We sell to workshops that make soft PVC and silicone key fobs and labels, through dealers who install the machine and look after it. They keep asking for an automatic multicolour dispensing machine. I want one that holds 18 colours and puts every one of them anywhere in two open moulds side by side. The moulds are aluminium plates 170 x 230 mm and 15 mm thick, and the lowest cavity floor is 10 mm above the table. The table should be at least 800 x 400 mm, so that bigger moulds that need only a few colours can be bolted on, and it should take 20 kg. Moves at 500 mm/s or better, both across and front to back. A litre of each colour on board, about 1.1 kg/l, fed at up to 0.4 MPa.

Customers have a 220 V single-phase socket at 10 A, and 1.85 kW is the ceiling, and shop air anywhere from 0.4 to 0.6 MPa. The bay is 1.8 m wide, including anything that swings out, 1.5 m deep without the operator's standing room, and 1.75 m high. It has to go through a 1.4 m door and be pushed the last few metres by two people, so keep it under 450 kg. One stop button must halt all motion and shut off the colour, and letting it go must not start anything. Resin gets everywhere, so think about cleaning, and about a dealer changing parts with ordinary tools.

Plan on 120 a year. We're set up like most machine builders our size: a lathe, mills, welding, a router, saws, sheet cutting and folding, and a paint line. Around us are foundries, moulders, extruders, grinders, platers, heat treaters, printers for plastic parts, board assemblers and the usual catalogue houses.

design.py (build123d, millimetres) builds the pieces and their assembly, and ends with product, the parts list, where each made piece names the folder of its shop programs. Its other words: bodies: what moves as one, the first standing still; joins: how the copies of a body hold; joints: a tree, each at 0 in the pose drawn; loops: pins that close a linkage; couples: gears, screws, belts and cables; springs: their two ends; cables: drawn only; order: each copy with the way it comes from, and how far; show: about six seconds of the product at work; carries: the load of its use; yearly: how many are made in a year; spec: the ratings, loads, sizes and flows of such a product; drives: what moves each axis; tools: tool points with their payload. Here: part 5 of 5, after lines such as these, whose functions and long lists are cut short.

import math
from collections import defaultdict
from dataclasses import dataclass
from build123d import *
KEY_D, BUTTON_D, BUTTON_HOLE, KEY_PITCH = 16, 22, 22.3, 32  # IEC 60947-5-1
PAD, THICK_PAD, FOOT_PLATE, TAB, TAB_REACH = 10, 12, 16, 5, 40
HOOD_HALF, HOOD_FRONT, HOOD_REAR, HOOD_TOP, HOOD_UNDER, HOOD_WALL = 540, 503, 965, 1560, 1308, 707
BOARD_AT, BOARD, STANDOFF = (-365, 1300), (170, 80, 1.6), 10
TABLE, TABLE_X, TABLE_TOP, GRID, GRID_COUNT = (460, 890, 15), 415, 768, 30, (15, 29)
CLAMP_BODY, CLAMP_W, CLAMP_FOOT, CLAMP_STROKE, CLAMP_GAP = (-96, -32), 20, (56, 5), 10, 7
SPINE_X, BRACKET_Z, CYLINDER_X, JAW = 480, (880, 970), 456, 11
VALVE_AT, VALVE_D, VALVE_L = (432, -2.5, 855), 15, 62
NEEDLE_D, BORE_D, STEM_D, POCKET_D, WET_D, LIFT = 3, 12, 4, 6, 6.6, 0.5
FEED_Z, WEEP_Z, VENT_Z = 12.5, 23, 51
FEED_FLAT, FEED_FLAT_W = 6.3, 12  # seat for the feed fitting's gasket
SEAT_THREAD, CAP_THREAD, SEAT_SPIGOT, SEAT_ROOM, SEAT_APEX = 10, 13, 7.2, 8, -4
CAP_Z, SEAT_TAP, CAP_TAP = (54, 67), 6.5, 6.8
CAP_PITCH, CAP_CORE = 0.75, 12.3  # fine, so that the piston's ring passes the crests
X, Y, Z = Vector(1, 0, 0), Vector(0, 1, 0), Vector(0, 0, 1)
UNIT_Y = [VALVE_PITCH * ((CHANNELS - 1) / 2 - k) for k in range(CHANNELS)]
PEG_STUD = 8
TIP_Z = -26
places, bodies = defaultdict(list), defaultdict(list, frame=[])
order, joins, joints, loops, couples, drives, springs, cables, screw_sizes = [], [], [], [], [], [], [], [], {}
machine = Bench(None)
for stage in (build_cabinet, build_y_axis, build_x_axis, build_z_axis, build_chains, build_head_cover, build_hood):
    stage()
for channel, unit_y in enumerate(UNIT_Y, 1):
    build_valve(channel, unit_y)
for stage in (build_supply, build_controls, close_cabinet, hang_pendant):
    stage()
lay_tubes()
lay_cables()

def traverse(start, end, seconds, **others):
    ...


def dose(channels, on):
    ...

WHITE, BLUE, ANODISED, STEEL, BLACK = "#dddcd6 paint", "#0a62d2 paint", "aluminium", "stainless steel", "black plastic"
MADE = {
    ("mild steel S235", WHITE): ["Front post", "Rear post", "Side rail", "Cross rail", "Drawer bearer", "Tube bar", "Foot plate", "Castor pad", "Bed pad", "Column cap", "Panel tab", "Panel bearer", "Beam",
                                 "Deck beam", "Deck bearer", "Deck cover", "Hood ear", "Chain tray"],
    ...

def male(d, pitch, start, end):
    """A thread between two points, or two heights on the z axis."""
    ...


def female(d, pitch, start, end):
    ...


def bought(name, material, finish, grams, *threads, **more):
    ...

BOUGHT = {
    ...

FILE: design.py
    "Mains inlet": bought("mains inlet IEC 60320 C14, 250 V 10 A", "PA6 V0", BLACK, 14),
    "Main switch": bought("rotary main switch, two poles, 250 V 16 A", "PA6 V0", "#45484c plastic", 60, male(BUTTON_D, 1, 0, -10)),
    "Servo drive": bought("AC servo drive 220 V 400 W, 2.8 A, 8.4 A peak, with dynamic brake, brake output, limit inputs and safe torque off", "PC-ABS V0", "#2c2f33 plastic", 850),
    "Power supply": bought("power supply 220 V to 24 V 6.5 A", "aluminium", ANODISED, 480),
    "Motion controller": bought("three-axis dispensing controller 24 V, 48 inputs, 40 outputs", "steel", "#2c2f33 paint", 600),
    "Breaker": bought("circuit breaker C10, two poles, 250 V", "PA6 V0", "white plastic", 220),
    "Mains filter": bought("mains filter 250 V 10 A", "steel", "zinc steel", 170),
    "Contactor": bought("contactor 12 A, coil 24 V, with mirror contact", "PA6 V0", "grey plastic", 350),
    "Safety relay": bought("emergency stop safety relay 24 V, two channels, monitored reset, three make contacts 6 A, one signal contact", "PA6 V0", "yellow plastic", 190),
    "Terminal block": bought("terminal block, ten ways, 24 V 20 A", "PA6 V0", "grey plastic", 90),
    "Clamp valves": bought("pair of latching 3/2 solenoid valves 24 V, two coils of 0.4 W each, with meter-in throttles", "aluminium", ANODISED, 220),
    "Earth lug": bought("earth lug M4", "copper", "brass", 1), "Toothed washer": bought("toothed lock washer DIN 6798 A 4.3", "spring steel", "zinc steel", 0.2),
    "Grommet": bought("rubber grommet, hole 9, bore 6.5", "rubber EPDM", "black rubber", 0.5),
    "Hose grommet": bought("rubber grommet, hole 14, bore 9", "rubber EPDM", "black rubber", 1),
    **{piece: bought("rubber grommet, hole 14, bore 9, wall 6", "rubber EPDM", "black rubber", 1) for piece in ("Shelf grommet", "Beam grommet")},
    "Lead bush": bought("cable sleeve grommet, hole 12, bore 10, 18 long", "rubber EPDM", "black rubber", 1),
    "Duct bush": bought("cable grommet, hole 25, bore 23", "rubber EPDM", "black rubber", 2),
    "Standoff": bought("hexagon standoff M3 x 10, male and female", "brass", "brass", 2, male(3, 0.5, 0, -5), female(3, 0.5, STANDOFF, STANDOFF - 6)),
    "Fan": bought("fan 120 x 25, 24 V 3 W", "PBT-GF30 V0", BLACK, 160),
}

FIRST_VALVE = Vector(VALVE_AT) + Y * UNIT_Y[0]

product = {
    "name": "18-colour silicone dispensing machine",
    "yearly": 120,
    "pieces": {**{piece: {"folder": piece.lower().replace(" ", "_"), "material": material, "finish": finish} for (material, finish), names in MADE.items() for piece in names}, **BOUGHT},
    "bodies": bodies, "joins": joins, "joints": joints, "loops": loops, "couples": couples, "drives": drives, "springs": springs, "order": order,
    # 220 V, 10 A: inlet > main switch > breaker > filter > contactor > three servo drives (2.8 A each, 8.4 A peak); filter > 24 V supply.
    # The controller holds Z still while X and Y both run, which keeps the rated load under 1.85 kW.
    # Earth: inlet > electrical plate > a lead each, on a screw of its own, to hood, beam, cabinet, both doors, tube rail and lid.
    # 24 V, 6.5 A: supply > terminal block > controller, pendant, fan, lamp, the Z drive's brake output and the safety relay.
    # Safety relay: in, both contacts of the stop button, and as its reset the start button in series with the contactor's mirror contact (down the left column);
    #   out, the contactor's coil, the drives' safe torque off, the switched 24 V, and a signal to the controller.
    # 24 V switched, 0.8 A: safety relay > output board > 36 solenoids in the head (left chain) and the clamp valves' 4 coils.
    # Motors and encoders: X direct, Y down the right column, Z with its brake through the right chain, each from its own drive.
    # Controller inputs: the stop signal; three sensors an axis (X inside the beam, Y down the left column, Z through the right chain), whose limits run on
    #   to the drives' limit inputs; keys down the right column. Each cable holds all its cores.
    # On a stop the drives lose power, their dynamic brakes halt the motors, the Z brake closes, slides rise, needles shut, the clamp valves keep their position, and the controller ends its program and clears its outputs.
    # Releasing the button restarts nothing: one press of Start resets the relay, and only a second one starts a program.
    "cables": cables,
    "tools": [{"on": "Valve bar-1", "at": [VALVE_AT[0], 0, VALVE_AT[2] + TIP_Z], "payload_kg": 12}, {"on": "Table-1", "at": [TABLE_X, 0, TABLE_TOP], "payload_kg": 20}],
    "carries": [{"on": ["Table-1"], "newtons": 200}, {"on": ["Pot shelf-1"], "newtons": 260}],
    "show": [{"move": {"Y": -180, "Z": -30}, "seconds": 0.7}, {"move": {"left clamp": CLAMP_GAP, "right clamp": CLAMP_GAP}, "seconds": 0.2}, {"move": {"Y": -140}, "seconds": 0.3},
             *traverse(0, 3, 0.6), {"move": {"Z": 22}, "seconds": 0.4}, dose((4, 8), 1), {"move": {"Y": 5}, "seconds": 0.6}, *traverse(3, 2, 0.3), dose((4, 8), 0),
             *traverse(2, -3, 0.9), dose((11, 16), 1), {"move": {"Y": -140}, "seconds": 0.6}, dose((11, 16), 0), {"move": {"Y": 120, "Z": 0}, "seconds": 0.7}, *traverse(-3, 0, 0.6),
             {"move": {"Y": 0, "left clamp": 0, "right clamp": 0}, "seconds": 0.4}],
    "spec": {"grams": 390000, "size": [None, None, HOOD_TOP], "volts": 220, "watts": 1850,
             "flows": [{"of": "liquid silicone", "bar": 4, "in": list(FIRST_VALVE + (FEED_FLAT + 4, 0, FEED_Z)), "out": list(FIRST_VALVE + (0, 0, TIP_Z + 1)),
                        "open": {"needle 1": LIFT}, "shut": {"needle 1": 0}}]},
}
product["pieces"]["Valve body"]["threads"] = [female(SEAT_THREAD, 1, 0, SEAT_TAP), female(CAP_THREAD, CAP_PITCH, VALVE_L, VALVE_L - CAP_TAP)]
product["pieces"]["Valve seat"]["threads"] = [male(SEAT_THREAD, 1, 1.5, 5.5)]
product["pieces"]["Valve cap"]["threads"] = [male(CAP_THREAD, CAP_PITCH, VALVE_L - 1.5, VALVE_L - 5.6)]
product["pieces"]["Valve bracket"]["threads"] = [female(8, 1, (CYLINDER_X, 0, BRACKET_Z[1]), (CYLINDER_X, 0, BRACKET_Z[1] - 8))]
product["pieces"]["Pendant peg"]["threads"] = [male(5, 0.8, 0, -PEG_STUD)]
product["pieces"]["Panel tab"]["threads"] = [female(5, 0.8, 0, TAB)]
